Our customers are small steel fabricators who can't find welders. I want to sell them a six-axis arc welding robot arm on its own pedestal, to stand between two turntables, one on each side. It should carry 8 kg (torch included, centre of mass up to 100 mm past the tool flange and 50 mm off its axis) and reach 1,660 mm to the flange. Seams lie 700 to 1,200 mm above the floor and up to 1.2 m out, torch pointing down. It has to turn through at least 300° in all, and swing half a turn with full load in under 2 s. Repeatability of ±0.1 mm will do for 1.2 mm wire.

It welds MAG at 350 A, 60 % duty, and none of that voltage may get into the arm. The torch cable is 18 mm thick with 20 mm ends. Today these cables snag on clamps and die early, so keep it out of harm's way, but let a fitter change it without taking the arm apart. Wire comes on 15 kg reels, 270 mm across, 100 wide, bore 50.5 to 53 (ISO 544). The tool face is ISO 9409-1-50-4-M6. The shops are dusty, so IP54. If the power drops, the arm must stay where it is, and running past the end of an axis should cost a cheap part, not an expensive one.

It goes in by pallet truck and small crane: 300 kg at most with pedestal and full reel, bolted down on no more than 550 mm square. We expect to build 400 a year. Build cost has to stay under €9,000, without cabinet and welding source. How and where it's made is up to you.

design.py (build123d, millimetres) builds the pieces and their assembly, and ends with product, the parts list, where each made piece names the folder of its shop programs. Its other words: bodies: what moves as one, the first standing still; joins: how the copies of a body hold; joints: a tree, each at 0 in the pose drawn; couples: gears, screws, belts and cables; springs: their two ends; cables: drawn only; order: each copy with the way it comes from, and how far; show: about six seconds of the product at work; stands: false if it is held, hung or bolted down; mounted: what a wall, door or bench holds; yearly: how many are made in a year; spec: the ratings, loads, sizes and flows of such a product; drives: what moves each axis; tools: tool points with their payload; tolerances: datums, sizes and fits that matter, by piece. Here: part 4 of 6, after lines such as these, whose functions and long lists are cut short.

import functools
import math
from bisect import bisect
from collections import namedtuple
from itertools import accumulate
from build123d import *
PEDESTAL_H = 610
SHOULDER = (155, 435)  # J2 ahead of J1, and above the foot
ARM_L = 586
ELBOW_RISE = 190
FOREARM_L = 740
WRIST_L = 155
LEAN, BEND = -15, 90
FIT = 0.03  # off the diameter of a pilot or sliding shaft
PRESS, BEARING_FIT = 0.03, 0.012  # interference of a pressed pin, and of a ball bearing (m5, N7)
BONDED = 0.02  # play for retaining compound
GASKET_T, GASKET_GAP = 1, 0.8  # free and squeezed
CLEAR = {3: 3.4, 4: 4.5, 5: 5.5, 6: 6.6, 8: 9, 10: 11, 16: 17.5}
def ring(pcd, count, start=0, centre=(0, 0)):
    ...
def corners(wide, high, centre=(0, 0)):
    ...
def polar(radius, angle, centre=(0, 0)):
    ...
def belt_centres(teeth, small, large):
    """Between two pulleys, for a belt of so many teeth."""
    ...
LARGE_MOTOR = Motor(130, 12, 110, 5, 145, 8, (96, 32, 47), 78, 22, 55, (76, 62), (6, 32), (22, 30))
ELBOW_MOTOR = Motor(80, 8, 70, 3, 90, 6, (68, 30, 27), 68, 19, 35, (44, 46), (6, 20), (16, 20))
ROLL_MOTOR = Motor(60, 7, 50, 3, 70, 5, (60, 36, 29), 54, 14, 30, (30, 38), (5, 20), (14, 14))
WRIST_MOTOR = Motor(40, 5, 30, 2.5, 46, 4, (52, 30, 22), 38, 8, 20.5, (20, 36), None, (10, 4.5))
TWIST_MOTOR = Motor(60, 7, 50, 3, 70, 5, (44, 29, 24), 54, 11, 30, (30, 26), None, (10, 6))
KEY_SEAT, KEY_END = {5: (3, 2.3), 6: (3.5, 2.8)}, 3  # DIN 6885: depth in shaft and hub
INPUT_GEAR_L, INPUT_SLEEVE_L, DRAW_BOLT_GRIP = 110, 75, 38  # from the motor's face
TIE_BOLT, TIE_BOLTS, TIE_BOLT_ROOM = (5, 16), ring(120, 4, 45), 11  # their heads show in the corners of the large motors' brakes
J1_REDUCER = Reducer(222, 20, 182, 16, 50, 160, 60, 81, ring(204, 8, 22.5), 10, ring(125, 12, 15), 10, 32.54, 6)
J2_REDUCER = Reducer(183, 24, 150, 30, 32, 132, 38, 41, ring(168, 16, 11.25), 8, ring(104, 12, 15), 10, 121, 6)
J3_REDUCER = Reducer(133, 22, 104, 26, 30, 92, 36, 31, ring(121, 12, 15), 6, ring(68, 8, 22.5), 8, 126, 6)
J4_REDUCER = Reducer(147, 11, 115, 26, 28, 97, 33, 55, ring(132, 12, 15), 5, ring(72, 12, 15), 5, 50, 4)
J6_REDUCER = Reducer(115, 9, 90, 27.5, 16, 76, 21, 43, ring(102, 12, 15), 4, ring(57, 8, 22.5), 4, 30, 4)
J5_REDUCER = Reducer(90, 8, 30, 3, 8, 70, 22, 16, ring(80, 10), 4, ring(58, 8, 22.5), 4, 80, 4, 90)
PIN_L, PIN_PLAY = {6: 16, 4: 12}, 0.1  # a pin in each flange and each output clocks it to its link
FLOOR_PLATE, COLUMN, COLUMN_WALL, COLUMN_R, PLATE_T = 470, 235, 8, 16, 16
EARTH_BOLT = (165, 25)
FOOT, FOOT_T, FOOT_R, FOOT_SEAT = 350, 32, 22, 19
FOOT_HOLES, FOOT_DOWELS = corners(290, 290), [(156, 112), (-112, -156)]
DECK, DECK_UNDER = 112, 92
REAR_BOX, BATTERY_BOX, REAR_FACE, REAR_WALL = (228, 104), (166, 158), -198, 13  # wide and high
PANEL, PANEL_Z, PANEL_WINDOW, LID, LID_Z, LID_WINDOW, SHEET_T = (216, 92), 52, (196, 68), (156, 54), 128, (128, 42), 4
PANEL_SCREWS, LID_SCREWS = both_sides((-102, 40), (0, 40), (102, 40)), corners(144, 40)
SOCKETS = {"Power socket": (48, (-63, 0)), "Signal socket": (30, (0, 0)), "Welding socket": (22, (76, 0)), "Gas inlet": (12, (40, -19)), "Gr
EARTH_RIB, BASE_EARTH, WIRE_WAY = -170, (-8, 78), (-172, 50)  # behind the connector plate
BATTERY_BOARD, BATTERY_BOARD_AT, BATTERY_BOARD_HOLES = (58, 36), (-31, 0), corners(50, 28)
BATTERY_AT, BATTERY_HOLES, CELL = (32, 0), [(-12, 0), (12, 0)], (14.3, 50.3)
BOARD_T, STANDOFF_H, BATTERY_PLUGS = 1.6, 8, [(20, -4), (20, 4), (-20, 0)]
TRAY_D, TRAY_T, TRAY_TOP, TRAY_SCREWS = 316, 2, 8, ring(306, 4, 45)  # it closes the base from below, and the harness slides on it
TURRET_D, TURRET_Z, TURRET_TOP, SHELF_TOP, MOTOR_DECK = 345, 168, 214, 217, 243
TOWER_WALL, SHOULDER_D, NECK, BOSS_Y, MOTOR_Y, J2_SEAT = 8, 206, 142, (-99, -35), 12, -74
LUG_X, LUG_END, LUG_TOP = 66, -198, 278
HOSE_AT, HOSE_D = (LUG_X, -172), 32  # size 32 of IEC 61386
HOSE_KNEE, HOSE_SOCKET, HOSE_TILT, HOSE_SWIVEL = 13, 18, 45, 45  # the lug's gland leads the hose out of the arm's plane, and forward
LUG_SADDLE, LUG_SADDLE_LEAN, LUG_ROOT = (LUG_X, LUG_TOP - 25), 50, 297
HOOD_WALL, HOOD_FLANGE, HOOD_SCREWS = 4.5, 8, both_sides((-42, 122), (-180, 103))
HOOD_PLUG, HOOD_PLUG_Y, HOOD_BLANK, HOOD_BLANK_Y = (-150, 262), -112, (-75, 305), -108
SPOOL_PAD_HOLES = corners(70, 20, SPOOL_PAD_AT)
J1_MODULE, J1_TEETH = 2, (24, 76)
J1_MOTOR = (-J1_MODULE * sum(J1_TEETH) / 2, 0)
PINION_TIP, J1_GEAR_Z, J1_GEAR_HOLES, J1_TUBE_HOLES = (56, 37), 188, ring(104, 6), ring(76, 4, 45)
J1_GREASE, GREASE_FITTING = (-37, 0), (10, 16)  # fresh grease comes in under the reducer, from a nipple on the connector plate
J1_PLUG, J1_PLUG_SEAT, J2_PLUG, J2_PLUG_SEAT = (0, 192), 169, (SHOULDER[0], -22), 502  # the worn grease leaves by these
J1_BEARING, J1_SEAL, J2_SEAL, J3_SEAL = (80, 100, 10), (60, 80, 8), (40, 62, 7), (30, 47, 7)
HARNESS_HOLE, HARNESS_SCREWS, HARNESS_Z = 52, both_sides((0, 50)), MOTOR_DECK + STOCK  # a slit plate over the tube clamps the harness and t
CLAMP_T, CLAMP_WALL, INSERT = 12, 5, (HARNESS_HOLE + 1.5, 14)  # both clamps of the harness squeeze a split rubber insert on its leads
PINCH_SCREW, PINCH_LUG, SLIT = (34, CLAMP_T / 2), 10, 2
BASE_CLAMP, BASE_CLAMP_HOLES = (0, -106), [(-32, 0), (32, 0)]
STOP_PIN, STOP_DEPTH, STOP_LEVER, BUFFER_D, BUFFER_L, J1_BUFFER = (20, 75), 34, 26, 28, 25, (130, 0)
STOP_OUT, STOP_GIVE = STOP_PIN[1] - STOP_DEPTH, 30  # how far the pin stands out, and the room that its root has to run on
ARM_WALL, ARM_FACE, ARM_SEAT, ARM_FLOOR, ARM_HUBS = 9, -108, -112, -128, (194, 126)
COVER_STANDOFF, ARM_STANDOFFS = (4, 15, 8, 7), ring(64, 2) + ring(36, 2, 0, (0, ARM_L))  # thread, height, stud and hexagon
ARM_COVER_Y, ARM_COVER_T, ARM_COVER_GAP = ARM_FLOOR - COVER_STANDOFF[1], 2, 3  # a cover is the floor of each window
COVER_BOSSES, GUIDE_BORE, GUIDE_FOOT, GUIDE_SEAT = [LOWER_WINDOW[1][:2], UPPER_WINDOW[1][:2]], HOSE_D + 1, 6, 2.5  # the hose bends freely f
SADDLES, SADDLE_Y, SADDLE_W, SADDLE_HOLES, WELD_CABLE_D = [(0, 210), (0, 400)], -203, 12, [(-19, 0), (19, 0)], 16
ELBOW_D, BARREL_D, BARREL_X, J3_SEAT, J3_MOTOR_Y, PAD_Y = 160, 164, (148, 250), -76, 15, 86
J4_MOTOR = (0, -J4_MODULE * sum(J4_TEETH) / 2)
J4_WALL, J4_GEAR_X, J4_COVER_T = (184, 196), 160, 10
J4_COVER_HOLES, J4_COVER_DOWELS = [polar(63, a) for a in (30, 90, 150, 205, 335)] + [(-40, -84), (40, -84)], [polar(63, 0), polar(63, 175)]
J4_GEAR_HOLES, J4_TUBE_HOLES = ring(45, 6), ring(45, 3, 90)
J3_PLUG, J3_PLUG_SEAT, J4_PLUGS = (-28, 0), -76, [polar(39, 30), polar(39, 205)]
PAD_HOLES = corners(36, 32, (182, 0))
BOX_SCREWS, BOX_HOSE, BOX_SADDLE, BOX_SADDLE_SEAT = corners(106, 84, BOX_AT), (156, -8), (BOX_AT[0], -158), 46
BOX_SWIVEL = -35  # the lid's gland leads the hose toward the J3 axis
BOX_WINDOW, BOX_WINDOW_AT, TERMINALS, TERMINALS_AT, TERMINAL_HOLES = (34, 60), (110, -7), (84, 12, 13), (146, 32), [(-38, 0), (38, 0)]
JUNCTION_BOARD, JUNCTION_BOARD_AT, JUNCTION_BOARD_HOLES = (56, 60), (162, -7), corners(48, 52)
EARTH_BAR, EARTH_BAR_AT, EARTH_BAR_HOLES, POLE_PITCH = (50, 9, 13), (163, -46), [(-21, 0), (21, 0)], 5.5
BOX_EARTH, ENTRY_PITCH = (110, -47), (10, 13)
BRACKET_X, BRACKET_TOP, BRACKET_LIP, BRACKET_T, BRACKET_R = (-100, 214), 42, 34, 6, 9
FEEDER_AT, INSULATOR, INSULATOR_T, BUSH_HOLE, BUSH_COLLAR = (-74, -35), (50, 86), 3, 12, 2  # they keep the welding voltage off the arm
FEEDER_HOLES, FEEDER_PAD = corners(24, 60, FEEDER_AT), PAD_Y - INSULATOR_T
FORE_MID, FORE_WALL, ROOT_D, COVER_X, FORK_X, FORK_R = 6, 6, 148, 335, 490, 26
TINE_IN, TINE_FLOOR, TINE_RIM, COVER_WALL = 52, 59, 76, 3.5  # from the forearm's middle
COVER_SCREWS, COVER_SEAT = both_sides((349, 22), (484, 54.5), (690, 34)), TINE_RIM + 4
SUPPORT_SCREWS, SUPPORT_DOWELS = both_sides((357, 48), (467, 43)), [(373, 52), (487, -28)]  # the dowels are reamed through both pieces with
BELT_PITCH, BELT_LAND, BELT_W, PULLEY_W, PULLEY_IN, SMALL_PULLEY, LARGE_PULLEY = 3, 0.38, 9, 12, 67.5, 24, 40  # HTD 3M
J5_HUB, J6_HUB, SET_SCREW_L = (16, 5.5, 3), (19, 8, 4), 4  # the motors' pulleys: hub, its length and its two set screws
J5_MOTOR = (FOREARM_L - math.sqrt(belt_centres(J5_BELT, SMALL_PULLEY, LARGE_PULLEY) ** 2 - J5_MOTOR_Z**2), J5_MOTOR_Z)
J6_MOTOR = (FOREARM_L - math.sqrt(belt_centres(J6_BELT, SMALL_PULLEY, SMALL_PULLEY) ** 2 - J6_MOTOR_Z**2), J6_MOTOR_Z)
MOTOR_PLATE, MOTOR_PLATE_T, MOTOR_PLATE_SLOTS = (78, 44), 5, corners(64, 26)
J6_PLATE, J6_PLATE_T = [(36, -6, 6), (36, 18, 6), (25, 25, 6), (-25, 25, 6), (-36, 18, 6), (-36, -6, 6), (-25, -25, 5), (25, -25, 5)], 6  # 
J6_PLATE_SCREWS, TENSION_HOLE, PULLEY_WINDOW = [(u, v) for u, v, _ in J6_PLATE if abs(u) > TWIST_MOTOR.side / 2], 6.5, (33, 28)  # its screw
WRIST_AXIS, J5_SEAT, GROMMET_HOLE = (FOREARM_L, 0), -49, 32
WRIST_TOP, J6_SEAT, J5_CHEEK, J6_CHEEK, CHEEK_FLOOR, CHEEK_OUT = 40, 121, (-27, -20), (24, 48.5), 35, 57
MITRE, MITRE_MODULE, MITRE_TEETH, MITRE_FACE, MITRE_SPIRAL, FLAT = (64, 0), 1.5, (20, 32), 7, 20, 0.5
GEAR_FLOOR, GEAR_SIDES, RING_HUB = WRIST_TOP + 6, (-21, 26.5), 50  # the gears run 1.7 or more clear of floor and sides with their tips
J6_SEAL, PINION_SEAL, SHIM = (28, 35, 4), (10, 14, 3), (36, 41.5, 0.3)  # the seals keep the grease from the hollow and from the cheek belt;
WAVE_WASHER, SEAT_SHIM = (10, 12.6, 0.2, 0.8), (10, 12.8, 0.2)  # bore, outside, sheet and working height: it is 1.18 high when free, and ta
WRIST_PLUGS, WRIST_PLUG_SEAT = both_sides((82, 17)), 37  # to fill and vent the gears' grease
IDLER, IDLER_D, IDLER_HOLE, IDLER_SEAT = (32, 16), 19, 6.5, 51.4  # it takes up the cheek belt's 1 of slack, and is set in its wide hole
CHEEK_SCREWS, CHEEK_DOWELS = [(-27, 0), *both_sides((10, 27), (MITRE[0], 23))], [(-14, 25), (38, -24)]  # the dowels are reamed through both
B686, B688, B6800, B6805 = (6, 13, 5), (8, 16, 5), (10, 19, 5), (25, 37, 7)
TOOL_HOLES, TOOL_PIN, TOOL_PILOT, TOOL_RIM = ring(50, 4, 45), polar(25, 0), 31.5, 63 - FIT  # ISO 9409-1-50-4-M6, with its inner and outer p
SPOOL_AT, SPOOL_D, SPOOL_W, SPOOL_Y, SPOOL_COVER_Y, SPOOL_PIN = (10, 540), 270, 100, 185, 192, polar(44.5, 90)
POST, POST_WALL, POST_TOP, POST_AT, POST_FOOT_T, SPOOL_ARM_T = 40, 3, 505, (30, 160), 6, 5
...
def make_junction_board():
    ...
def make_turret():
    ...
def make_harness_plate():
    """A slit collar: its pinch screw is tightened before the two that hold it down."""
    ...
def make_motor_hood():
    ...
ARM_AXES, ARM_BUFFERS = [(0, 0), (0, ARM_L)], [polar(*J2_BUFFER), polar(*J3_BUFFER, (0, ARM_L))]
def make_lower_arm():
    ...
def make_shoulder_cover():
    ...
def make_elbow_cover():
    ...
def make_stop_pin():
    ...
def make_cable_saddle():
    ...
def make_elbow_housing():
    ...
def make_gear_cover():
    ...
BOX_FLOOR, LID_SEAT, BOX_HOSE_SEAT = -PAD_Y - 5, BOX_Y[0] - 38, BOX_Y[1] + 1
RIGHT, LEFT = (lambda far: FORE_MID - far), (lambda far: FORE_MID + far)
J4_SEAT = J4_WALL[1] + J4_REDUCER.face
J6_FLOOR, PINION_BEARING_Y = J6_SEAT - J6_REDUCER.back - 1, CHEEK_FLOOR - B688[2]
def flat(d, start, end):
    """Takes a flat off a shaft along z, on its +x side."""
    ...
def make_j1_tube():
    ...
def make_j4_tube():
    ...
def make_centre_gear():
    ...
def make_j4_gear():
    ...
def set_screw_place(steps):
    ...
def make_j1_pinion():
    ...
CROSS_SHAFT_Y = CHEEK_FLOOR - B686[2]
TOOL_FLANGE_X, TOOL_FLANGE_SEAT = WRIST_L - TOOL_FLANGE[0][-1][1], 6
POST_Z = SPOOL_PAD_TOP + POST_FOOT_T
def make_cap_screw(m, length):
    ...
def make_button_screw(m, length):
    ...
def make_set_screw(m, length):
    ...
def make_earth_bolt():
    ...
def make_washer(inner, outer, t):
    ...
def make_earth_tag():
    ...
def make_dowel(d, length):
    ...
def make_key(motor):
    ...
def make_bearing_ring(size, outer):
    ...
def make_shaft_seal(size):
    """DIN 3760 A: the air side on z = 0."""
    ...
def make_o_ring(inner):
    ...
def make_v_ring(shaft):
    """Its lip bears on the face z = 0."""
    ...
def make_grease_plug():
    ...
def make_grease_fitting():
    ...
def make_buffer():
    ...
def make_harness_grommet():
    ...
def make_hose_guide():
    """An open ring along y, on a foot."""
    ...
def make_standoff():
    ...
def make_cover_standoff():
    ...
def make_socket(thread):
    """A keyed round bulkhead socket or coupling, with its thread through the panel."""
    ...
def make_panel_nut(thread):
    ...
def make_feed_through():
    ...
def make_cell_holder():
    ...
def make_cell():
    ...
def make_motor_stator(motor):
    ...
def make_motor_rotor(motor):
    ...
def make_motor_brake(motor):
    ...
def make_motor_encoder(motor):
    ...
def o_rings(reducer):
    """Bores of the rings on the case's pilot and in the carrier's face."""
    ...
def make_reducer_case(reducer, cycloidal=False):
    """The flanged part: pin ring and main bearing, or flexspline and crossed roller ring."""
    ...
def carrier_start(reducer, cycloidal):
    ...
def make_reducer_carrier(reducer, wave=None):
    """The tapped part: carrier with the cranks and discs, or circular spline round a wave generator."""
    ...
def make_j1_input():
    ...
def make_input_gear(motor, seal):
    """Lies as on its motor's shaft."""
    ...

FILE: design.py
def make_wave_generator(reducer, wave):
    with BuildPart() as shaft:
        turned([(wave.shaft, wave.end - wave.start)], place=Pos(0, 0, wave.start))
        raise_up(disc(wave.cam), "+Z", carrier_start(reducer, False), CAM_W)
        if wave.bore:
            holes("+Z", wave.end, wave.bore, wave.end - wave.start, [(0, 0)])
        if wave is J4_WAVE:
            holes("+Z", wave.end, 4, 10, J4_GEAR_HOLES)
        if wave is J5_WAVE:
            raise_up(disc(wave.shaft + 2), "+Z", wave.start + B6800[2], reducer.face - wave.start - B6800[2])  # between its two bearings
            flat(wave.shaft, J5_CHEEK[0] - RIGHT(PULLEY_IN) - 1, wave.end)
            holes("+Z", wave.end, 4, 10, [(0, 0)])
    return shaft.part


# ---------------------------------------------------------------- belts, pulleys and mitre gears


def pulley_tip(teeth):
    return teeth * BELT_PITCH / (2 * math.pi) - BELT_LAND


def make_pulley(teeth, shaft, hub=None):
    """With one flange: the two pulleys of a belt have theirs on opposite sides, so that the belt slides on. It has a hub with two set screws, or a D bore."""
    tip, rim = pulley_tip(teeth), 1.2
    with BuildPart() as pulley:
        with BuildSketch():
            Circle(tip)
            with PolarLocations(tip - 0.36, teeth):
                Circle(0.92, mode=Mode.SUBTRACT)
        extrude(amount=PULLEY_W)
        raise_up(disc(2 * tip + 4), "+Z", 0, rim)
        if hub:
            d, length, m = hub
            raise_up(disc(d), "-Z", 0, length)
            holes("+Z", PULLEY_W, shaft, PULLEY_W + length, [(0, 0)])
            for way in ("+X", "+Y"):
                holes(way, d / 2, m, d / 2 - 1, [(0, -length / 2)])
        else:
            raise_up(d_shape(shaft, FLAT), "+Z", 0, PULLEY_W, mode=Mode.SUBTRACT)
    return pulley.part


def make_belt(teeth, small, large, idler=None):
    """Lies round its pulleys and under its idler, with the teeth drawn on the free runs."""
    back, centres = 1.2, MITRE[0] if idler else belt_centres(teeth, small, large)
    wheels = [(0, 0, pulley_tip(small)), (centres, 0, pulley_tip(large))] + ([(*idler, -IDLER_D / 2 - back)] if idler else [])
    loop = lambda more: [(u, v, r + more) for u, v, r in wheels]
    cogs = [polar(BELT_PITCH * k, normal + 90, start) for normal, start, end in tangents(loop(-0.27)) for k in range(3, int(math.dist(start, end) / BELT_PITCH) - 2)]
    with BuildPart() as belt:
        raise_up(hull(loop(back)) - (hull(loop(0)) - [disc(1.76, p) for p in cogs]), "+Z", (PULLEY_W - BELT_W) / 2, BELT_W)
    return belt.part


def make_idler_spindle():
    with BuildPart() as spindle:
        turned([(12, 1.5), (8, 13.5)], edge=0.3)
        holes("-Z", 0, 4, 9, [(0, 0)])
    return spindle.part


def make_idler_roller():
    with BuildPart() as roller:
        turned([(IDLER_D, BELT_W + 2)], [(8.06, BELT_W + 2)], edge=0.3, place=Pos(0, 0, 1.7))
    return roller.part


MITRE_CONE = MITRE_MODULE * math.hypot(*MITRE_TEETH) / 2


def mitre_point(teeth, along, out):
    """(radius, z) from the apex: along the pitch cone of the wheel with so many teeth, and out from it."""
    cone = math.asin(teeth / math.hypot(*MITRE_TEETH))
    return along * math.sin(cone) + out * math.cos(cone), along * math.cos(cone) - out * math.sin(cone)


def mitre_wheel(teeth, hand):
    """Spiral teeth of the right (1) or left hand (-1) that taper toward the apex, at the origin. Gives the level of its back."""
    m, toe, spot = MITRE_MODULE, 1 - MITRE_FACE / MITRE_CONE, functools.partial(mitre_point, teeth)
    sine, cosine = spot(1, 0)
    spur = teeth / cosine
    side = [polar(r, 180 / spur - a, (-m * spur / 2, 0)) for r, a in flank(m, spur, 0.15)]
    side = [side[0], side[2], side[3], side[5], (side[5][0] + m, side[5][1] + m / 2)]
    gap = lambda f: Wire.make_polygon([(f * spot(MITRE_CONE, u)[0], f * v, f * spot(MITRE_CONE, u)[1]) for u, v in side + [(u, -v) for u, v in side[::-1]]])
    front, back = spot(toe * MITRE_CONE, -1.5 * toe * m), spot(MITRE_CONE, -2 * m)
    spin([(0, front[1]), front, spot(toe * MITRE_CONE, toe * m), spot(MITRE_CONE, m), back, (0, back[1])])
    twist = lambda f: hand * math.degrees(math.tan(math.radians(MITRE_SPIRAL)) / sine * math.log(f))
    cutter = Solid.make_loft([Rot(0, 0, twist(f)) * gap(f) for f in (toe - 0.03, (toe + 1) / 2, 1.03)])
    add([Rot(0, 0, 360 * k / teeth) * cutter for k in range(teeth)], mode=Mode.SUBTRACT)
    return back[1]


def make_mitre_pinion():
    """Its collar runs in the seal. Collar and spacer shut in the larger bearing, which locates it both ways; it floats in the smaller."""
    with BuildPart() as gear:
        root = mitre_wheel(MITRE_TEETH[0], -1) - 1
        steps = [(PINION_SEAL[0], PINION_BEARING_Y), (B688[0] - BONDED, J6_CHEEK[1] - 0.5), (B686[0], J6_CHEEK[1] + B686[2])]
        turned([(d, end - root) for d, end in steps], edge=0.3, place=Pos(0, 0, root))
        flat(B688[0], CHEEK_FLOOR + 0.5, J6_CHEEK[1])
    return gear.part


SHIM_X = J6_SEAT + J6_WAVE.start - SHIM[2]

def make_mitre_ring():
    """Pressed on the reducer's input as far as the shim; the seal in its hub runs on the liner."""
    end, shoulder = J6_FLOOR - MITRE[0], SHIM_X - MITRE[0]
    with BuildPart() as gear:
        back = mitre_wheel(MITRE_TEETH[1], 1)
        raise_up(disc(RING_HUB), "+Z", back, end - back)
        holes("+Z", end, J6_SEAL[0] + 1.5, end, [(0, 0)])
        holes("+Z", end, J6_WAVE.shaft - PRESS - 0.01, end - shoulder, [(0, 0)])
        holes("+Z", shoulder, J6_SEAL[1], J6_SEAL[2] + 0.5, [(0, 0)])
    return gear.part


# ---------------------------------------------------------------- feeder, torch and spool


def make_feeder_body():
    (rear, front), (right, left), (low, top) = FEEDER_X, FEEDER_Y, FEEDER_Z
    motor, post = Pos(*FEEDER_MOTOR_AT) * Rot(FEEDER_MOTOR_TILT, 0, 0), FEEDER_WALL + FEEDER_ARM_T
    with BuildPart() as feeder:
        with Locations(motor):
            Box(*FEEDER_MOTOR)
        fillet(feeder.edges(), 10)
        for place in spots(motor, "+Y", FEEDER_MOTOR[1] / 2 - 1, corners(FEEDER_MOTOR[0] - 30, FEEDER_MOTOR[2] - 30)):  # the screws of its end cap
            turned([(9, 6)], edge=0.8, place=place)
        raise_up(disc(64, (FEEDER_MOTOR_AT[0], FEEDER_MOTOR_AT[2] - 30)), "+Y", left, 50)
        raise_up(slab((front - rear, top - low), 10, ((rear + front) / 2, (low + top) / 2)), "+Y", right, left - right)
        raise_up(slab((front - rear - 40, 102), 20, ((rear + front) / 2, 3)), "+Y", right, FEEDER_WALL - right, mode=Mode.SUBTRACT)
        raise_up(disc(OUTLET_THREAD + 9), "-X", front, 20)
        raise_up(slab([s - 6 for s in INSULATOR], 6, FEEDER_AT), "+Y", left, FEEDER_PAD - left)
        raise_up(slab((30, SPRING_Z + 2), 6, (FEED_PINION[0], SPRING_Z / 2 + 1)), "+Y", post, left - post)
        for pivot, knob in zip(ARM_PIVOTS, KNOBS):
            raise_up(disc(PEG[0] - FIT, pivot), "+Y", FEEDER_WALL, FEEDER_ARM_T)
            raise_up(disc(6, knob), "+Z", top, KNOB_Z + 14 - top)
        holes("+Y", FEEDER_PAD, 8, 16, FEEDER_HOLES)
        holes("-X", rear, 10, 10, [GAS_PORT])
        holes("+X", front, 3, front - rear, [(0, 0)])
        holes("+X", front, OUTLET_THREAD, PEG[1] + 2, [(0, 0)])
        holes("-Y", FEEDER_WALL, PEG[0], PEG[1], [FEED_PINION, *[(x, -FEED_ROLL_D / 2) for x in FEED_ROLLS]])
    return feeder.part


def feed_gear(teeth):
    turned([(FEED_MODULE * (teeth + 2), FEED_GEAR_W)], edge=0.2)
    tooth_gaps(FEED_MODULE, teeth, FEED_GEAR_W)


def spindle(length):
    raise_up(disc(PEG[0] - 2 * FIT), "+Z", -PEG[1], PEG[1] + length)


def make_feeder_pinion():
    with BuildPart() as gear:
        feed_gear(FEED_TEETH[0])
        spindle(FEED_GEAR_W)
    return gear.part


ROLL_Y = FEEDER_WALL - 0.3


def make_feed_roll(driven):
    """The wire lies in its V groove, and holds two rolls just apart."""
    r, root = (FEED_ROLL_D - ROLL_GAP) / 2, FEED_ROLL_D / 2 - WIRE_D / math.sqrt(2)
    groove = [(r, ROLL_Y - r + root), (root, ROLL_Y), (r, ROLL_Y + r - root)]
    with BuildPart() as roll:
        if driven:
            feed_gear(FEED_TEETH[1])
        spin([(0, 0), (6, 0), (6, 6), (r, 6), *groove, (r, 18), (6, 18), (6, 22), (5, 23), (0, 23)])
        spindle(FEED_GEAR_W)
    return roll.part


def make_pressure_arm(k):
    roll, pivot, tail, (x, y) = (FEED_ROLLS[k], FEED_ROLL_D / 2), ARM_PIVOTS[k], (ARM_TAILS[k], ARM_PIVOTS[k][1]), KNOBS[k]
    with BuildPart() as arm:
        raise_up(hull([(*p, ARM_EYE) for p in (roll, *sorted((pivot, tail), reverse=True))]), "+Y", FEEDER_WALL, FEEDER_ARM_T - 0.2)
        holes("-Y", FEEDER_WALL, PEG[0], FEEDER_ARM_T, [pivot])
        holes("-Y", FEEDER_WALL, PEG[0], PEG[1], [roll])
        raise_up(hull([(x - 1.5, y, CLEAR[6] / 2), (x + 1.5, y, CLEAR[6] / 2)]), "+Z", 0, SPRING_Z, mode=Mode.SUBTRACT)
        if k == 0:  # the lever that lifts it
            turned([(7, 42), (15, 82)], edge=2, place=at("+Z", tail[1], (tail[0], y)))
    return arm.part


def make_pressure_spring():
    outer, wire = PRESSURE_SPRING["outer"], PRESSURE_SPRING["wire"]
    with BuildPart() as spring:
        raise_up(disc(outer) - disc(outer - 2 * wire), "+Z", 0, PRESSURE_SPRING["fitted_length"])
    return spring.part


def make_pressure_knob():
    """Its sleeve guides the spring, and stops the lifted arm."""
    with BuildPart() as knob:
        turned([(9, KNOB_SLEEVE), (17, KNOB_SLEEVE + 20)], edge=0.4, place=Pos(0, 0, -KNOB_SLEEVE))
        holes("-Z", -KNOB_SLEEVE, 6, KNOB_SLEEVE + 18, [(0, 0)])
    return knob.part


def make_torch_connector():
    with BuildPart() as connector:
        turned([(OUTLET_THREAD, PEG[1]), (OUTLET_THREAD + 6, PEG[1] + 8), (46, PEG[1] + FEEDER_OUTLET - FEEDER_X[1])], [(3, PEG[1] + FEEDER_OUTLET - FEEDER_X[1])], edge=1, place=at("+X", FEEDER_X[1] - PEG[1]))
        turned([(8, 22), (24, 34)], edge=2, place=at("+Z", 18, (FEEDER_OUTLET - 18, 0)))  # the clamp for the torch cable
    return connector.part


def make_gas_valve():
    with BuildPart() as valve:
        turned([(10, 8), (16, 14), (30, 44), (14, 58), (10, 72)], edge=1, place=Pos(0, 0, -8))
    return valve.part


def make_collision_sensor():
    length = SENSOR[0][0][1]
    with BuildPart() as sensor:
        turned(*SENSOR, edge=1.5)
        turned([(SENSOR_PILOT - FIT, 4.5)], [(SENSOR[1][0][0], 4.5)], place=Pos(0, 0, -2.5))
        holes("+Z", length, CLEAR[5], length, SENSOR_HOLES)
        holes("+Z", length, 9.5, length - SENSOR_SEAT, SENSOR_HOLES)
        holes("+Z", length, 4, 10, TORCH_HOLES)
    return sensor.part


def make_torch_flange():
    (_, ring_t), (barrel, _), (count, d, z) = *TORCH_FLANGE, TORCH_DIMPLES
    with BuildPart() as torch:
        turned(TORCH_FLANGE, edge=1.5)
        turned([(TORCH_INLET[0], TORCH_INLET[1] + 2)], edge=1, place=Pos(0, 0, -TORCH_INLET[1]))
        with Locations(*[Rot(0, 0, 360 * (k + 0.5) / count) * at("+X", barrel / 2, (0, z)) for k in range(count)]):
            Cylinder(d / 2, 2, align=DOWN, mode=Mode.SUBTRACT)
        holes("+Z", ring_t, CLEAR[4], ring_t, TORCH_HOLES)
        holes("+Z", ring_t, 7.5, 5, TORCH_HOLES)
    return torch.part


def make_torch_body():
    with BuildPart() as torch:
        spin([(0, 0), *TORCH_BODY, (0, TORCH_BODY[-1][1])])
    return torch.part


def make_gas_nozzle():
    length = NOZZLE[-1][1]
    with BuildPart() as nozzle:
        spin([(0, 0), *NOZZLE, (7, length), (7, 20), (3, 20), (3, length - 6), (1.5, length - 2), (0, length - 2)])  # with the contact tip in it
    return nozzle.part


def make_wire_reel():
    r, hub = SPOOL_D / 2, REEL_BARREL / 2
    with BuildPart() as reel:
        spin([(SPOOL_BORE / 2, 0), (r, 0), (r, 5), (hub, 5), (hub, SPOOL_W - 5), (r, SPOOL_W - 5), (r, SPOOL_W), (SPOOL_BORE / 2, SPOOL_W)])
        for way, level in (("-Z", 0), ("+Z", SPOOL_W)):
            holes(way, level, 11, 20, [SPOOL_PIN])
            holes(way, level, 22, 44, ring(REEL_BARREL - 32, 6))
    return reel.part


def make_welding_wire():
    with BuildPart() as wire:
        raise_up(disc(SPOOL_D - 15) - disc(REEL_BARREL), "+Z", 5, SPOOL_W - 10)
    return wire.part


# ---------------------------------------------------------------- where things lie

FLOOR = Rot(0, 0, -90)
BASE = Pos(0, 0, PEDESTAL_H) * FLOOR
LOWER = BASE * Pos(SHOULDER[0], 0, SHOULDER[1]) * Rot(0, LEAN, 0)
ELBOW = LOWER * Pos(0, 0, ARM_L) * Rot(0, -LEAN, 0)
FOREARM = ELBOW * Pos(0, 0, ELBOW_RISE)
WRIST = FOREARM * Pos(FOREARM_L, 0, 0) * Rot(0, BEND, 0)
FLIP = Rot(180, 0, 0)


def up(height):
    return Pos(0, 0, height)


J1_AT, J2_AT, J3_AT = BASE * at("-Z", TURRET_Z), BASE * at("-Y", J2_SEAT, SHOULDER), ELBOW * at("-Y", J3_SEAT)
J4_AT, J5_AT, J6_AT = FOREARM * at("-X", J4_SEAT), WRIST * at("-Y", J5_CHEEK[0]), WRIST * at("+X", J6_SEAT)
J2_OUT, J3_OUT, J5_OUT = LOWER * at("-Y", J2_SEAT), LOWER * at("-Y", J3_SEAT, (0, ARM_L)), FOREARM * at("-Y", J5_CHEEK[0], WRIST_AXIS)
CYCLOIDS = [(J1_REDUCER, J1_AT, J1_AT), (J2_REDUCER, J2_AT, J2_OUT), (J3_REDUCER, J3_AT, J3_OUT)]
STRAIN_WAVES = [(J4_REDUCER, J4_AT, J4_AT), (J5_REDUCER, J5_AT, J5_OUT), (J6_REDUCER, J6_AT, J6_AT)]
COVER_FACE = BARREL_X[0] - J4_COVER_T
M1 = BASE * at("-Z", MOTOR_DECK, J1_MOTOR) * Rot(0, 0, -90)
M2 = BASE * at("-Y", MOTOR_Y, SHOULDER) * Rot(0, 0, 180)
M3 = ELBOW * at("-Y", J3_MOTOR_Y)
M4 = FOREARM * at("+X", COVER_FACE, J4_MOTOR) * Rot(0, 0, 90)
M5 = FOREARM * at("-Y", RIGHT(TINE_FLOOR), J5_MOTOR) * Rot(0, 0, 180)
M6 = FOREARM * at("+Y", LEFT(TINE_IN - J6_PLATE_T), J6_MOTOR) * Rot(0, 0, 180)
J1_ROTOR = M1 * Rot(0, 0, 180 / J1_TEETH[0])
J1_PINION_AT, J4_PINION_AT = J1_ROTOR * up(PINION_TIP[0]) * FLIP, M4 * up(PINION_TIP[1]) * FLIP
MITRE_AT = WRIST * at("+Y", 0, MITRE) * Rot(0, 0, 180 / MITRE_TEETH[0])
MOTOR_PULLEYS = [M5 * up(PULLEY_IN - TINE_FLOOR), M6 * up(PULLEY_IN - TINE_IN + J6_PLATE_T)]
PULLEYS = [WRIST * at("+Y", LEFT(PULLEY_IN)), WRIST * at("+Y", CHEEK_FLOOR + 1), MITRE_AT * up(CHEEK_FLOOR + 1)]
FLANGE_OUT = up(PULLEY_W) * FLIP
SMALL_PULLEYS = [PULLEYS[0] * FLANGE_OUT, PULLEYS[1] * FLANGE_OUT, PULLEYS[2]]
IDLER_AT = WRIST * at("-Y", J6_CHEEK[1], IDLER)
J5_PULLEY = J5_OUT * up(J5_CHEEK[0] - RIGHT(PULLEY_IN))
PULLEY_ENDS = [place * up(PULLEY_W) for place in (PULLEYS[0], J5_PULLEY)]
# Spacers: bore, outside and length. An end screw clamps each driven pulley, its spacer and the bearing's inner ring against the shaft's shoulder
CROSS_SPACER, J5_SPACER, PINION_SPACER = (8.05, 10, LEFT(PULLEY_IN) - CHEEK_OUT - B688[2]), (10.05, 12, J5_SEAT - B6800[2] - RIGHT(PULLEY_IN)), (8.05, 10, 1)
BELTS = [place * Rot(0, 0, 180 - math.degrees(math.atan2(abs(z), FOREARM_L - x))) for place, (x, z) in zip(MOTOR_PULLEYS, (J5_MOTOR, J6_MOTOR))]
TENSION_WASHERS = spots(FOREARM, "+Y", LEFT(TINE_FLOOR), moved(J6_PLATE_SCREWS, J6_MOTOR))
BEARINGS_686 = [WRIST * at("+Y", CROSS_SHAFT_Y), WRIST * at("+Y", J6_CHEEK[1], MITRE)]
BEARINGS_688 = [WRIST * at("+Y", CHEEK_OUT), WRIST * at("+Y", PINION_BEARING_Y, MITRE)]
WAVE_WASHER_AT = BEARINGS_686[0] * up(-WAVE_WASHER[3])
LINER_AT = WRIST * at("+X", WRIST_TOP - WRIST_LINER[0][0][1])
FUNNEL_AT = LINER_AT * up(-FUNNEL_H)
TRAY_AT, BASE_CLAMP_AT = BASE * up(TRAY_TOP - TRAY_T), BASE * Pos(*BASE_CLAMP, TRAY_TOP) * Rot(0, 0, 90) * Rot(90, 0, 0)
INSERTS = [BASE * up(HARNESS_Z + CLAMP_T / 2), BASE_CLAMP_AT * Pos(0, HARNESS_HOLE / 2, 0)]
J1_BEARING_AT, J5_BEARING_AT = BASE * up(J1_GEAR_Z + CENTRE_GEAR[0][1][1]), WRIST * at("+Y", LEFT(TINE_IN))
BEARINGS_6800 = [J5_AT * up(J5_WAVE.start), J5_OUT * up(J5_REDUCER.face)]
COVERS = [FOREARM, FOREARM * Pos(0, 2 * FORE_MID, 0) * FLIP]
PANEL_AT, LID_AT = (BASE * at("-X", REAR_FACE - GASKET_GAP, (0, z)) * Rot(0, 0, 180) for z in (PANEL_Z, LID_Z))
GREASE_FITTING_AT = BASE * at("-Z", DECK_UNDER, J1_GREASE)
SOCKET_AT = {name: PANEL_AT * Pos(*place, SHEET_T) for name, (_, place) in SOCKETS.items()}
BATTERY_BOARD_SEAT, HOLDER_AT = LID_AT * Pos(*BATTERY_BOARD_AT) * FLIP, LID_AT * Pos(*BATTERY_AT) * FLIP
JUNCTION_BOARD_SEAT = FOREARM * at("-Y", BOX_FLOOR, JUNCTION_BOARD_AT)
TERMINAL_BLOCK_AT, EARTH_BAR_SEAT = spots(FOREARM, "-Y", BOX_FLOOR - 1, [TERMINALS_AT, EARTH_BAR_AT])
STANDOFFS = spots(BATTERY_BOARD_SEAT, "+Z", 0, BATTERY_BOARD_HOLES) + spots(JUNCTION_BOARD_SEAT, "+Z", 0, JUNCTION_BOARD_HOLES)
SADDLE_AT = [BASE * Pos(LUG_SADDLE[0], LUG_END, LUG_SADDLE[1]) * Rot(0, LUG_SADDLE_LEAN, 180)] + [LOWER * Pos(x, SADDLE_Y, z) * Rot(0, 0, 180) for x, z in SADDLES]
SADDLE_AT += [FOREARM * Pos(*BOX_SADDLE, BOX_SADDLE_SEAT) * Rot(90, 0, 0)]
STOPS = [BASE * at("-Z", TURRET_Z, J1_BUFFER), *spots(LOWER, "+Y", ARM_FACE, ARM_BUFFERS)]
HOSE_GUIDE_AT = LOWER * at("-Y", ARM_COVER_Y - ARM_COVER_T, COVER_BOSSES[1])
GREASE_HOLES = [BASE * at("+Y", J1_PLUG_SEAT, J1_PLUG), BASE * at("+Z", J2_PLUG_SEAT, J2_PLUG), *spots(LOWER, "-Y", ARM_FLOOR, ARM_AXES),
                ELBOW * at("-X", J3_PLUG_SEAT, J3_PLUG), *spots(FOREARM, "-X", COVER_FACE, J4_PLUGS), *spots(WRIST, "+Z", WRIST_PLUG_SEAT, WRIST_PLUGS)]
DRAW_BOLT_SEATS = [M2 * up(LARGE_MOTOR.shaft_l + DRAW_BOLT_GRIP), M3 * up(ELBOW_MOTOR.shaft_l + DRAW_BOLT_GRIP)]
J2_WASHERS, J3_WASHERS = spots(LOWER, "-Y", ARM_FLOOR, J2_REDUCER.taps), spots(LOWER, "-Y", ARM_FLOOR, moved(J3_REDUCER.taps, (0, ARM_L)))
EARTH_POINTS = [BASE * at("-X", EARTH_RIB, BASE_EARTH), FOREARM * at("-Y", BOX_FLOOR - 1, BOX_EARTH)]
LUG_GLAND, BOX_GLAND = BASE * at("+Z", LUG_TOP, HOSE_AT) * Rot(0, 0, HOSE_SWIVEL), FOREARM * at("-Y", BOX_HOSE_SEAT, BOX_HOSE) * Rot(0, 0, BOX_SWIVEL)
BUSHES = spots(FOREARM, "+Y", PAD_Y + BRACKET_T, FEEDER_HOLES)
SPOOL_ARM_AT = BASE * at("+Y", SPOOL_Y - SPOOL_ARM_T, SPOOL_AT) * Rot(0, 0, -SPOOL_ARM_ANGLE)
SPOOL_SHAFT_AT = SPOOL_ARM_AT * up(SPOOL_ARM_T - SPOOL_FLANGE[0][0][1])
SPOOL_HUB_AT = SPOOL_SHAFT_AT * up(SPOOL_FLANGE[0][1][1] + FRICTION_DISC[2])
REEL_AT, SPRING_END = SPOOL_HUB_AT * up(SPOOL_HUB[0][0][1]), SPOOL_SHAFT_AT * up(SPOOL_SHAFT[0][1][1])
SPOOL_COVER_AT = SPOOL_ARM_AT * up(SPOOL_COVER_Y - SPOOL_Y + SPOOL_ARM_T) * Rot(0, 0, WIRE_LEAVES)
CONDUIT_COUPLING = SPOOL_ARM_AT * at("+X", SPOOL_ARM_L, (0, CONDUIT_AT))
TOOL_AT = WRIST * at("+X", WRIST_L)
INSULATING_AT = TOOL_AT * up(-INSULATING_FLANGE[0][0][1])
FLANGE_WASHERS = spots(INSULATING_AT, "+Z", INSULATING_SEAT, TOOL_HOLES)
SENSOR_AT = INSULATING_AT * up(INSULATING_FLANGE[0][1][1])
TORCH_AT = SENSOR_AT * up(SENSOR[0][0][1])
NOZZLE_AT = TORCH_AT * up(TORCH_FLANGE[-1][1] + TORCH_BODY[-1][1])
GAS_VALVE_AT = FOREARM * at("-X", FEEDER_X[0], GAS_PORT)
FEED_PINION_AT, PRESSURE_ROLLS = FOREARM * at("-Y", ROLL_Y, FEED_PINION), spots(FOREARM, "-Y", ROLL_Y, [(x, FEED_ROLL_D / 2) for x in FEED_ROLLS])
FEED_MESHES = [math.degrees(math.atan2(-FEED_ROLL_D / 2 - FEED_PINION[1], x - FEED_PINION[0])) for x in FEED_ROLLS]
DRIVEN_ROLLS = [FOREARM * at("-Y", ROLL_Y, (x, -FEED_ROLL_D / 2)) * Rot(0, 0, a + 180 + (180 + a * FEED_TEETH[0]) / FEED_TEETH[1]) for x, a in zip(FEED_ROLLS, FEED_MESHES)]
PRESSURE_SPRINGS = spots(FOREARM, "+Z", SPRING_Z, KNOBS)


def raised(places, height):
    return [place * up(height) for place in places]


def case_screws(reducer, place):
    return spots(place, "+Z", reducer.thick, reducer.holes)


def reducer_pins(units):
    """For each reducer the pin in its flange, then the one in its output."""
    return [place * Pos(*pin(reducer), z - PIN_L[reducer.pin] / 2) for reducer, case, carrier in units for place, pin, z in ((case, case_pin, 0), (carrier, carrier_pin, reducer.face))]


def motor_screws(motor, *places):
    return [spot for place in places for spot in spots(place, "-Z", -motor.thick, motor_holes(motor))]


def saddle_screws(*places):
    return [spot for place in places for spot in spots(place, "+Y", 7, SADDLE_HOLES)]


def set_screw_at(place, steps, motor):
    return place * at("+X", motor.shaft / 2 - KEY_SEAT[motor.key[0]][0] + motor.key[0] + 6, (0, set_screw_place(steps)))


def hub_screws(place, motor, hub):
    """The first bears on the shaft's flat."""
    return [place * at(way, motor.shaft / 2 - less + SET_SCREW_L, (0, -hub[1] / 2)) for way, less in (("+X", FLAT), ("+Y", 0))]


# Screws: thread, length, the body that they move with, and where their heads bear. ISO 4762, but for the button heads of ISO 7380
BUTTON_HEADS = ("Motor plate screw", "Tension screw", "Liner screw", "Funnel screw, thread lock", "Arm cover screw", "Hose guide screw", "Tray screw", "Harness clamp screw, thread lock")
SCREWS = {
    "Foot screw": (16, 35, "base", spots(BASE, "+Z", FOOT_SEAT, FOOT_HOLES)),
    "Panel screw": (4, 12, "base", spots(PANEL_AT, "+Z", SHEET_T, PANEL_SCREWS) + spots(LID_AT, "+Z", SHEET_T, LID_SCREWS)),
    "Base earth screw": (4, 6, "base", raised(EARTH_POINTS[:1], 2 * TAG_T)),
    "J1 carrier screw": (10, 30, "base", spots(BASE, "-Z", DECK_UNDER, J1_REDUCER.taps)),
    "J1 tube screw": (5, 16, "base", spots(BASE, "-Z", DECK_UNDER - J1_TUBE[0][0][1], J1_TUBE_HOLES)),
    "Tray screw": (4, 8, "base", spots(TRAY_AT, "-Z", 0, TRAY_SCREWS)),
    "Harness clamp screw, thread lock": (5, 12, "base", spots(BASE_CLAMP_AT, "-Y", -TRAY_T, BASE_CLAMP_HOLES)),
    "J1 case screw": (10, 35, "turret", case_screws(J1_REDUCER, J1_AT)),
    "Centre gear screw, thread lock": (5, 20, "centre gear", spots(BASE, "+Z", J1_GEAR_Z + 10, J1_GEAR_HOLES)),
    "Harness plate screw": (5, 20, "turret", spots(BASE, "+Z", HARNESS_Z + CLAMP_T, HARNESS_SCREWS)),
    "Pinch screw, thread lock": (4, 20, "turret", [BASE * up(HARNESS_Z) * at("+Y", PINCH_LUG, PINCH_SCREW)]),
    "J1 motor screw": (8, 25, "turret", motor_screws(LARGE_MOTOR, M1)),
    "Hood screw": (5, 16, "turret", spots(BASE, "+Z", SHELF_TOP + HOOD_FLANGE - 1, HOOD_SCREWS)),
    "Blanking screw": (5, 8, "turret", [BASE * at("-Y", HOOD_BLANK_Y, HOOD_BLANK)]),
    "Lug saddle screw": (5, 16, "turret", saddle_screws(SADDLE_AT[0])),
    "J2 case screw": (8, 40, "turret", case_screws(J2_REDUCER, J2_AT)),
    "J2 motor screw": (8, 25, "turret", motor_screws(LARGE_MOTOR, M2)),
    "J2 draw bolt, thread lock": (6, 50, "J2 rotor", raised(DRAW_BOLT_SEATS[:1], 1)),
    "Post screw, thread lock": (8, 20, "turret", spots(BASE, "+Z", POST_Z, SPOOL_PAD_HOLES)),
    "Spool flange screw, thread lock": (6, 12, "turret", spots(SPOOL_ARM_AT, "-Z", 0, SPOOL_HOLES)),
    "Drive pin": (6, 16, "spool", [REEL_AT * Pos(*SPOOL_PIN)]),
    "J2 carrier screw": (10, 30, "lower arm", raised(J2_WASHERS, 2)),
    "J3 carrier screw": (8, 30, "lower arm", raised(J3_WASHERS, 1.6)),
    "Arm cover screw": (4, 8, "lower arm", spots(LOWER, "-Y", ARM_COVER_Y - ARM_COVER_T, ARM_STANDOFFS + COVER_BOSSES[:1])),
    "Hose guide screw": (5, 16, "lower arm", [HOSE_GUIDE_AT * up(GUIDE_SEAT)]),
    "Arm saddle screw": (5, 16, "lower arm", saddle_screws(*SADDLE_AT[1:3])),
    "J3 case screw": (6, 35, "elbow", case_screws(J3_REDUCER, J3_AT)),
    "J3 motor screw": (6, 20, "elbow", motor_screws(ELBOW_MOTOR, M3)),
    "J3 draw bolt, thread lock": (6, 50, "J3 rotor", raised(DRAW_BOLT_SEATS[1:], 1)),
    "J4 spline screw": (5, 20, "elbow", spots(FOREARM, "-X", J4_WALL[0], J4_REDUCER.taps)),
    "J4 gear screw, thread lock": (4, 25, "J4 gear", spots(FOREARM, "-X", J4_GEAR_X, J4_GEAR_HOLES)),
    "Gear cover screw": (5, 20, "elbow", spots(FOREARM, "-X", COVER_FACE, J4_COVER_HOLES)),
    "J4 tube screw": (4, 12, "elbow", spots(FOREARM, "-X", COVER_FACE - J4_TUBE[0][0][1], J4_TUBE_HOLES)),
    "J4 motor screw": (5, 16, "elbow", motor_screws(ROLL_MOTOR, M4)),
    "Junction box screw": (6, 16, "elbow", spots(FOREARM, "-Y", BOX_FLOOR, PAD_HOLES)),
    "Terminal screw": (3, 8, "elbow", spots(TERMINAL_BLOCK_AT, "+Z", 3, TERMINAL_HOLES) + spots(EARTH_BAR_SEAT, "+Z", 3, EARTH_BAR_HOLES)),
    "Box earth screw": (4, 6, "elbow", raised(EARTH_POINTS[1:], 2 * TAG_T)),
    "Junction lid screw": (5, 50, "elbow", spots(FOREARM, "-Y", LID_SEAT, BOX_SCREWS)),
    "Box saddle screw": (5, 16, "elbow", saddle_screws(SADDLE_AT[3])),
    "Bracket screw, thread lock": (8, 20, "elbow", spots(FOREARM, "+Y", PAD_Y + BRACKET_T, PAD_HOLES)),
    "Feeder screw, thread lock": (8, 25, "elbow", raised(BUSHES, BUSH_COLLAR + 1.6)),
    "J4 flange screw": (5, 20, "forearm", case_screws(J4_REDUCER, J4_AT)),
    "J5 spline screw": (4, 16, "forearm", spots(FOREARM, "-Y", J5_SEAT - 7, moved(J5_REDUCER.taps, WRIST_AXIS))),
    "Support screw": (6, 20, "forearm", spots(FOREARM, "+Y", LEFT(TINE_FLOOR), SUPPORT_SCREWS)),
    "Wrist motor screw": (4, 10, "forearm", motor_screws(WRIST_MOTOR, M5)),
    "Motor plate screw": (4, 12, "forearm", spots(M5, "+Z", MOTOR_PLATE_T, MOTOR_PLATE_SLOTS)),
    "J6 motor screw": (5, 12, "forearm", motor_screws(TWIST_MOTOR, M6)),

    "Tension screw": (4, 16, "forearm", raised(TENSION_WASHERS, THICK_WASHER[2])),
    "Forearm cover screw": (4, 12, "forearm", [spot for place in COVERS for spot in spots(place, "+Y", LEFT(COVER_SEAT), COVER_SCREWS)]),
    "J5 flange screw": (4, 16, "wrist", case_screws(J5_REDUCER, J5_AT)[1:]),
    "Cheek screw": (4, 12, "wrist", spots(WRIST, "+Y", CHEEK_OUT - 4.5, CHEEK_SCREWS)),
    "Idler screw, thread lock": (4, 12, "wrist", [WRIST * at("+Y", IDLER_SEAT + 1.6, IDLER)]),
    "Liner screw": (3, 8, "wrist", spots(LINER_AT, "-Z", 0, LINER_HOLES)),
    "Funnel screw, thread lock": (3, 12, "wrist", spots(FUNNEL_AT, "-Z", FUNNEL_SEAT, FUNNEL_HOLES)),
    "J6 flange screw": (4, 20, "wrist", case_screws(J6_REDUCER, J6_AT)),
    "Tool flange screw, thread lock": (4, 12, "flange", spots(WRIST, "+X", TOOL_FLANGE_X + TOOL_FLANGE_SEAT, J6_REDUCER.taps)),
    "Insulating flange screw": (6, 20, "flange", raised(FLANGE_WASHERS, 1.6)),
    "Sensor screw": (5, 20, "flange", spots(SENSOR_AT, "+Z", SENSOR_SEAT, SENSOR_HOLES)),
    "Torch screw": (4, 16, "flange", spots(TORCH_AT, "+Z", TORCH_FLANGE[0][1] - 5, TORCH_HOLES)),
}


def screws(name):
    m, length, _, places = SCREWS[name]
    return at_each(places, (make_button_screw if name in BUTTON_HEADS else make_cap_screw)(m, length))


def at_each(places, piece):
    return [place * piece for place in places]


def case_ring(reducer, case, carrier):
    return case * up(-CASE_RING)


def face_ring(reducer, case, carrier):
    return carrier * up(reducer.face - GROOVE[0] + CORD / 2)


if __name__ == "__main__":
    assembly = Compound(children=[
        FLOOR * make_floor_plate(),  # Floor plate-1
        FLOOR * up(PLATE_T) * make_column(),  # Column-1
        BASE * make_top_plate(),  # Top plate-1
        FLOOR * Pos(*EARTH_BOLT, PLATE_T) * make_washer(13, 24, 2.5),  # Earth washer-1
        FLOOR * Pos(*EARTH_BOLT, PLATE_T + 2.5) * make_earth_bolt(),  # Earth bolt-1
        *at_each(spots(BASE, "+Z", -12, FOOT_DOWELS), make_dowel(12, 24)),  # Foot dowel
        BASE * make_base(),  # Base-1
        PANEL_AT * up(-GASKET_GAP) * make_panel_gasket(),  # Panel gasket-1
        PANEL_AT * make_connector_plate(),  # Connector plate-1
        SOCKET_AT["Power socket"] * make_socket(SOCKETS["Power socket"][0]),  # Power socket-1
        SOCKET_AT["Signal socket"] * make_socket(SOCKETS["Signal socket"][0]),  # Signal socket-1
        SOCKET_AT["Welding socket"] * make_socket(SOCKETS["Welding socket"][0]),  # Welding socket-1
        SOCKET_AT["Gas inlet"] * make_socket(SOCKETS["Gas inlet"][0]),  # Gas inlet-1
        SOCKET_AT["Grease inlet"] * make_socket(SOCKETS["Grease inlet"][0]),  # Grease inlet-1
        GREASE_FITTING_AT * make_grease_fitting(),  # Grease fitting-1
        SOCKET_AT["Power socket"] * up(-SHEET_T) * FLIP * make_panel_nut(48),  # Power panel nut-1
        SOCKET_AT["Signal socket"] * up(-SHEET_T) * FLIP * make_panel_nut(30),  # Large panel nut-1
        SOCKET_AT["Welding socket"] * up(-SHEET_T) * FLIP * make_panel_nut(22),  # Middle panel nut-1
        *at_each([SOCKET_AT["Gas inlet"] * up(-SHEET_T) * FLIP, CONDUIT_COUPLING * up(-SPOOL_ARM_T) * FLIP, SOCKET_AT["Grease inlet"] * up(-SHEET_T) * FLIP], make_panel_nut(12)),  # Small panel nut
        *at_each(EARTH_POINTS, make_washer(4.3, 8, TAG_T)),  # Toothed washer
        *at_each(raised(EARTH_POINTS, TAG_T), make_earth_tag()),  # Earth tag
        LID_AT * up(-GASKET_GAP) * make_battery_gasket(),  # Battery gasket-1
        LID_AT * make_battery_lid(),  # Battery lid-1
        *at_each(STANDOFFS, make_standoff()),  # Standoff
        BATTERY_BOARD_SEAT * up(STANDOFF_H) * make_battery_board(),  # Battery board-1
        JUNCTION_BOARD_SEAT * up(STANDOFF_H) * make_junction_board(),  # Junction board-1
        *at_each(raised(STANDOFFS, STANDOFF_H + BOARD_T) + spots(HOLDER_AT, "+Z", 2, BATTERY_HOLES), make_button_screw(3, 6)),  # Board screw
        HOLDER_AT * make_cell_holder(),  # Cell holder-1
        HOLDER_AT * at("+X", -CELL[1] / 2, (0, CELL_Z)) * make_cell(),  # Encoder cell-1
        BASE * up(DECK_UNDER - J1_TUBE[0][0][1]) * make_j1_tube(),  # J1 tube-1
        BASE * up(DECK_UNDER - J1_TUBE[0][0][1] + J1_TUBE_GROOVE) * make_o_ring(J1_SEAL[0] - 2 * GROOVE[0]),  # J1 tube O-ring-1
        BASE * make_turret(),  # Turret-1
        J1_AT * make_reducer_case(J1_REDUCER, True),  # J1 reducer case-1
        J1_AT * make_reducer_carrier(J1_REDUCER),  # J1 reducer carrier-1
        BASE * at("-Z", J1_GEAR_Z + J1_INPUT[0][0][1]) * make_j1_input(),  # J1 reducer input-1
        BASE * up(J1_GEAR_Z) * make_centre_gear(),  # Centre gear-1
        J1_BEARING_AT * make_bearing_ring(J1_BEARING, True),  # Gear bearing outer ring-1
        J1_BEARING_AT * make_bearing_ring(J1_BEARING, False),  # Gear bearing inner ring-1
        BASE * at("-Z", MOTOR_DECK) * make_shaft_seal(J1_SEAL),  # J1 seal-1
        BASE * up(HARNESS_Z) * make_harness_plate(),  # Harness plate-1
        *at_each(INSERTS, make_harness_grommet()),  # Harness grommet
        TRAY_AT * make_harness_tray(),  # Harness tray-1
        BASE_CLAMP_AT * make_harness_clamp(),  # Harness clamp-1
        *at_each([M1, M2], make_motor_stator(LARGE_MOTOR)),  # Large motor stator
        *at_each([J1_ROTOR, M2], make_motor_rotor(LARGE_MOTOR)),  # Large motor rotor
        *at_each([M1, M2], make_motor_brake(LARGE_MOTOR)),  # Large motor brake
        *at_each([M1, M2], make_motor_encoder(LARGE_MOTOR)),  # Large motor encoder
        *at_each([spot for place in (M1, M2) for spot in spots(place, "-Z", -LARGE_MOTOR.lengths[0], TIE_BOLTS)], make_cap_screw(*TIE_BOLT)),  # Large motor tie bolt
        *at_each([J1_ROTOR, M2], make_key(LARGE_MOTOR)),  # Large motor key
        M1 * up(GROOVE[0] - CORD / 2) * make_o_ring(LARGE_MOTOR.pilot),  # J1 motor O-ring-1
        J1_PINION_AT * make_j1_pinion(),  # J1 pinion-1
        set_screw_at(J1_PINION_AT, J1_PINION, LARGE_MOTOR) * make_set_screw(6, 6),  # J1 set screw, thread lock-1
        BASE * make_motor_hood(),  # Motor hood-1
        BASE * at("-Y", HOOD_PLUG_Y, HOOD_PLUG) * make_feed_through(),  # Welding feed-through-1
        J2_AT * make_reducer_case(J2_REDUCER, True),  # J2 reducer case-1
        J2_OUT * make_reducer_carrier(J2_REDUCER),  # J2 reducer carrier-1
        M2 * make_input_gear(LARGE_MOTOR, J2_SEAL),  # J2 reducer input-1
        M2 * up(LARGE_MOTOR.spigot + 2) * make_shaft_seal(J2_SEAL),  # J2 seal-1
        *at_each(DRAW_BOLT_SEATS, make_washer(6.2, 10, 1)),  # Draw bolt ring
        LOWER * make_lower_arm(),  # Lower arm-1
        *at_each(J2_WASHERS, make_washer(10.5, 20, 2)),  # J2 washer
        *at_each(J3_WASHERS + raised(BUSHES, BUSH_COLLAR), make_washer(8.4, 16, 1.6)),  # Washer
        *at_each(raised(STOPS, -STOP_DEPTH), make_stop_pin()),  # Stop pin
        *at_each(raised(STOPS, STOP_OUT - BUFFER_L), make_buffer()),  # Buffer
        *at_each(spots(LOWER, "-Y", ARM_FLOOR, ARM_STANDOFFS), make_cover_standoff()),  # Cover standoff
        LOWER * at("-Y", ARM_COVER_Y) * make_shoulder_cover(),  # Shoulder cover-1
        LOWER * at("-Y", ARM_COVER_Y) * make_elbow_cover(),  # Elbow cover-1
        HOSE_GUIDE_AT * make_hose_guide(),  # Hose guide-1
        *at_each(SADDLE_AT, make_cable_saddle()),  # Cable saddle
        *at_each(GREASE_HOLES, make_washer(10.2, 13.5, 1)),  # Sealing ring
        *at_each(raised(GREASE_HOLES, 1), make_grease_plug()),  # Grease plug
        ELBOW * make_elbow_housing(),  # Elbow housing-1
        J3_AT * make_reducer_case(J3_REDUCER, True),  # J3 reducer case-1
        J3_OUT * make_reducer_carrier(J3_REDUCER),  # J3 reducer carrier-1
        M3 * make_input_gear(ELBOW_MOTOR, J3_SEAL),  # J3 reducer input-1
        M3 * up(ELBOW_MOTOR.spigot + 2) * make_shaft_seal(J3_SEAL),  # J3 seal-1
        case_ring(*CYCLOIDS[0]) * make_o_ring(o_rings(J1_REDUCER)[0]),  # J1 case O-ring-1
        face_ring(*CYCLOIDS[0]) * make_o_ring(o_rings(J1_REDUCER)[1]),  # J1 face O-ring-1
        case_ring(*CYCLOIDS[1]) * make_o_ring(o_rings(J2_REDUCER)[0]),  # J2 case O-ring-1
        face_ring(*CYCLOIDS[1]) * make_o_ring(o_rings(J2_REDUCER)[1]),  # J2 face O-ring-1
        case_ring(*CYCLOIDS[2]) * make_o_ring(o_rings(J3_REDUCER)[0]),  # J3 case O-ring-1
        face_ring(*CYCLOIDS[2]) * make_o_ring(o_rings(J3_REDUCER)[1]),  # J3 face O-ring-1
        M3 * make_motor_stator(ELBOW_MOTOR),  # J3 motor stator-1
        M3 * make_motor_rotor(ELBOW_MOTOR),  # J3 motor rotor-1
        M3 * make_motor_brake(ELBOW_MOTOR),  # J3 motor brake-1
        M3 * make_motor_encoder(ELBOW_MOTOR),  # J3 motor encoder-1
        M3 * make_key(ELBOW_MOTOR),  # J3 motor key-1
        J4_AT * make_reducer_case(J4_REDUCER),  # J4 reducer flexspline-1
        J4_AT * make_reducer_carrier(J4_REDUCER, J4_WAVE),  # J4 reducer circular spline-1
        J4_AT * make_wave_generator(J4_REDUCER, J4_WAVE),  # J4 reducer wave generator-1
        FOREARM * at("+X", J4_GEAR_X) * make_j4_gear(),  # J4 gear-1
        FOREARM * Pos(BARREL_X[0], 0, 0) * make_gear_cover(),  # Gear cover-1
        *at_each(spots(FOREARM, "+X", BARREL_X[0] - 8, J4_COVER_DOWELS) + spots(FOREARM, "+Y", LEFT(TINE_IN - 9), SUPPORT_DOWELS), make_dowel(6, 16)),  # Dowel
        FOREARM * at("+X", COVER_FACE - J4_TUBE[0][0][1]) * make_j4_tube(),  # J4 tube-1
        J4_AT * up(J4_WAVE.start) * FLIP * make_v_ring(J4_TUBE[0][1][0]),  # J4 V-ring-1
        M4 * make_motor_stator(ROLL_MOTOR),  # J4 motor stator-1
        M4 * make_motor_rotor(ROLL_MOTOR),  # J4 motor rotor-1
        M4 * make_motor_brake(ROLL_MOTOR),  # J4 motor brake-1
        M4 * make_motor_encoder(ROLL_MOTOR),  # J4 motor encoder-1
        M4 * make_key(ROLL_MOTOR),  # J4 motor key-1
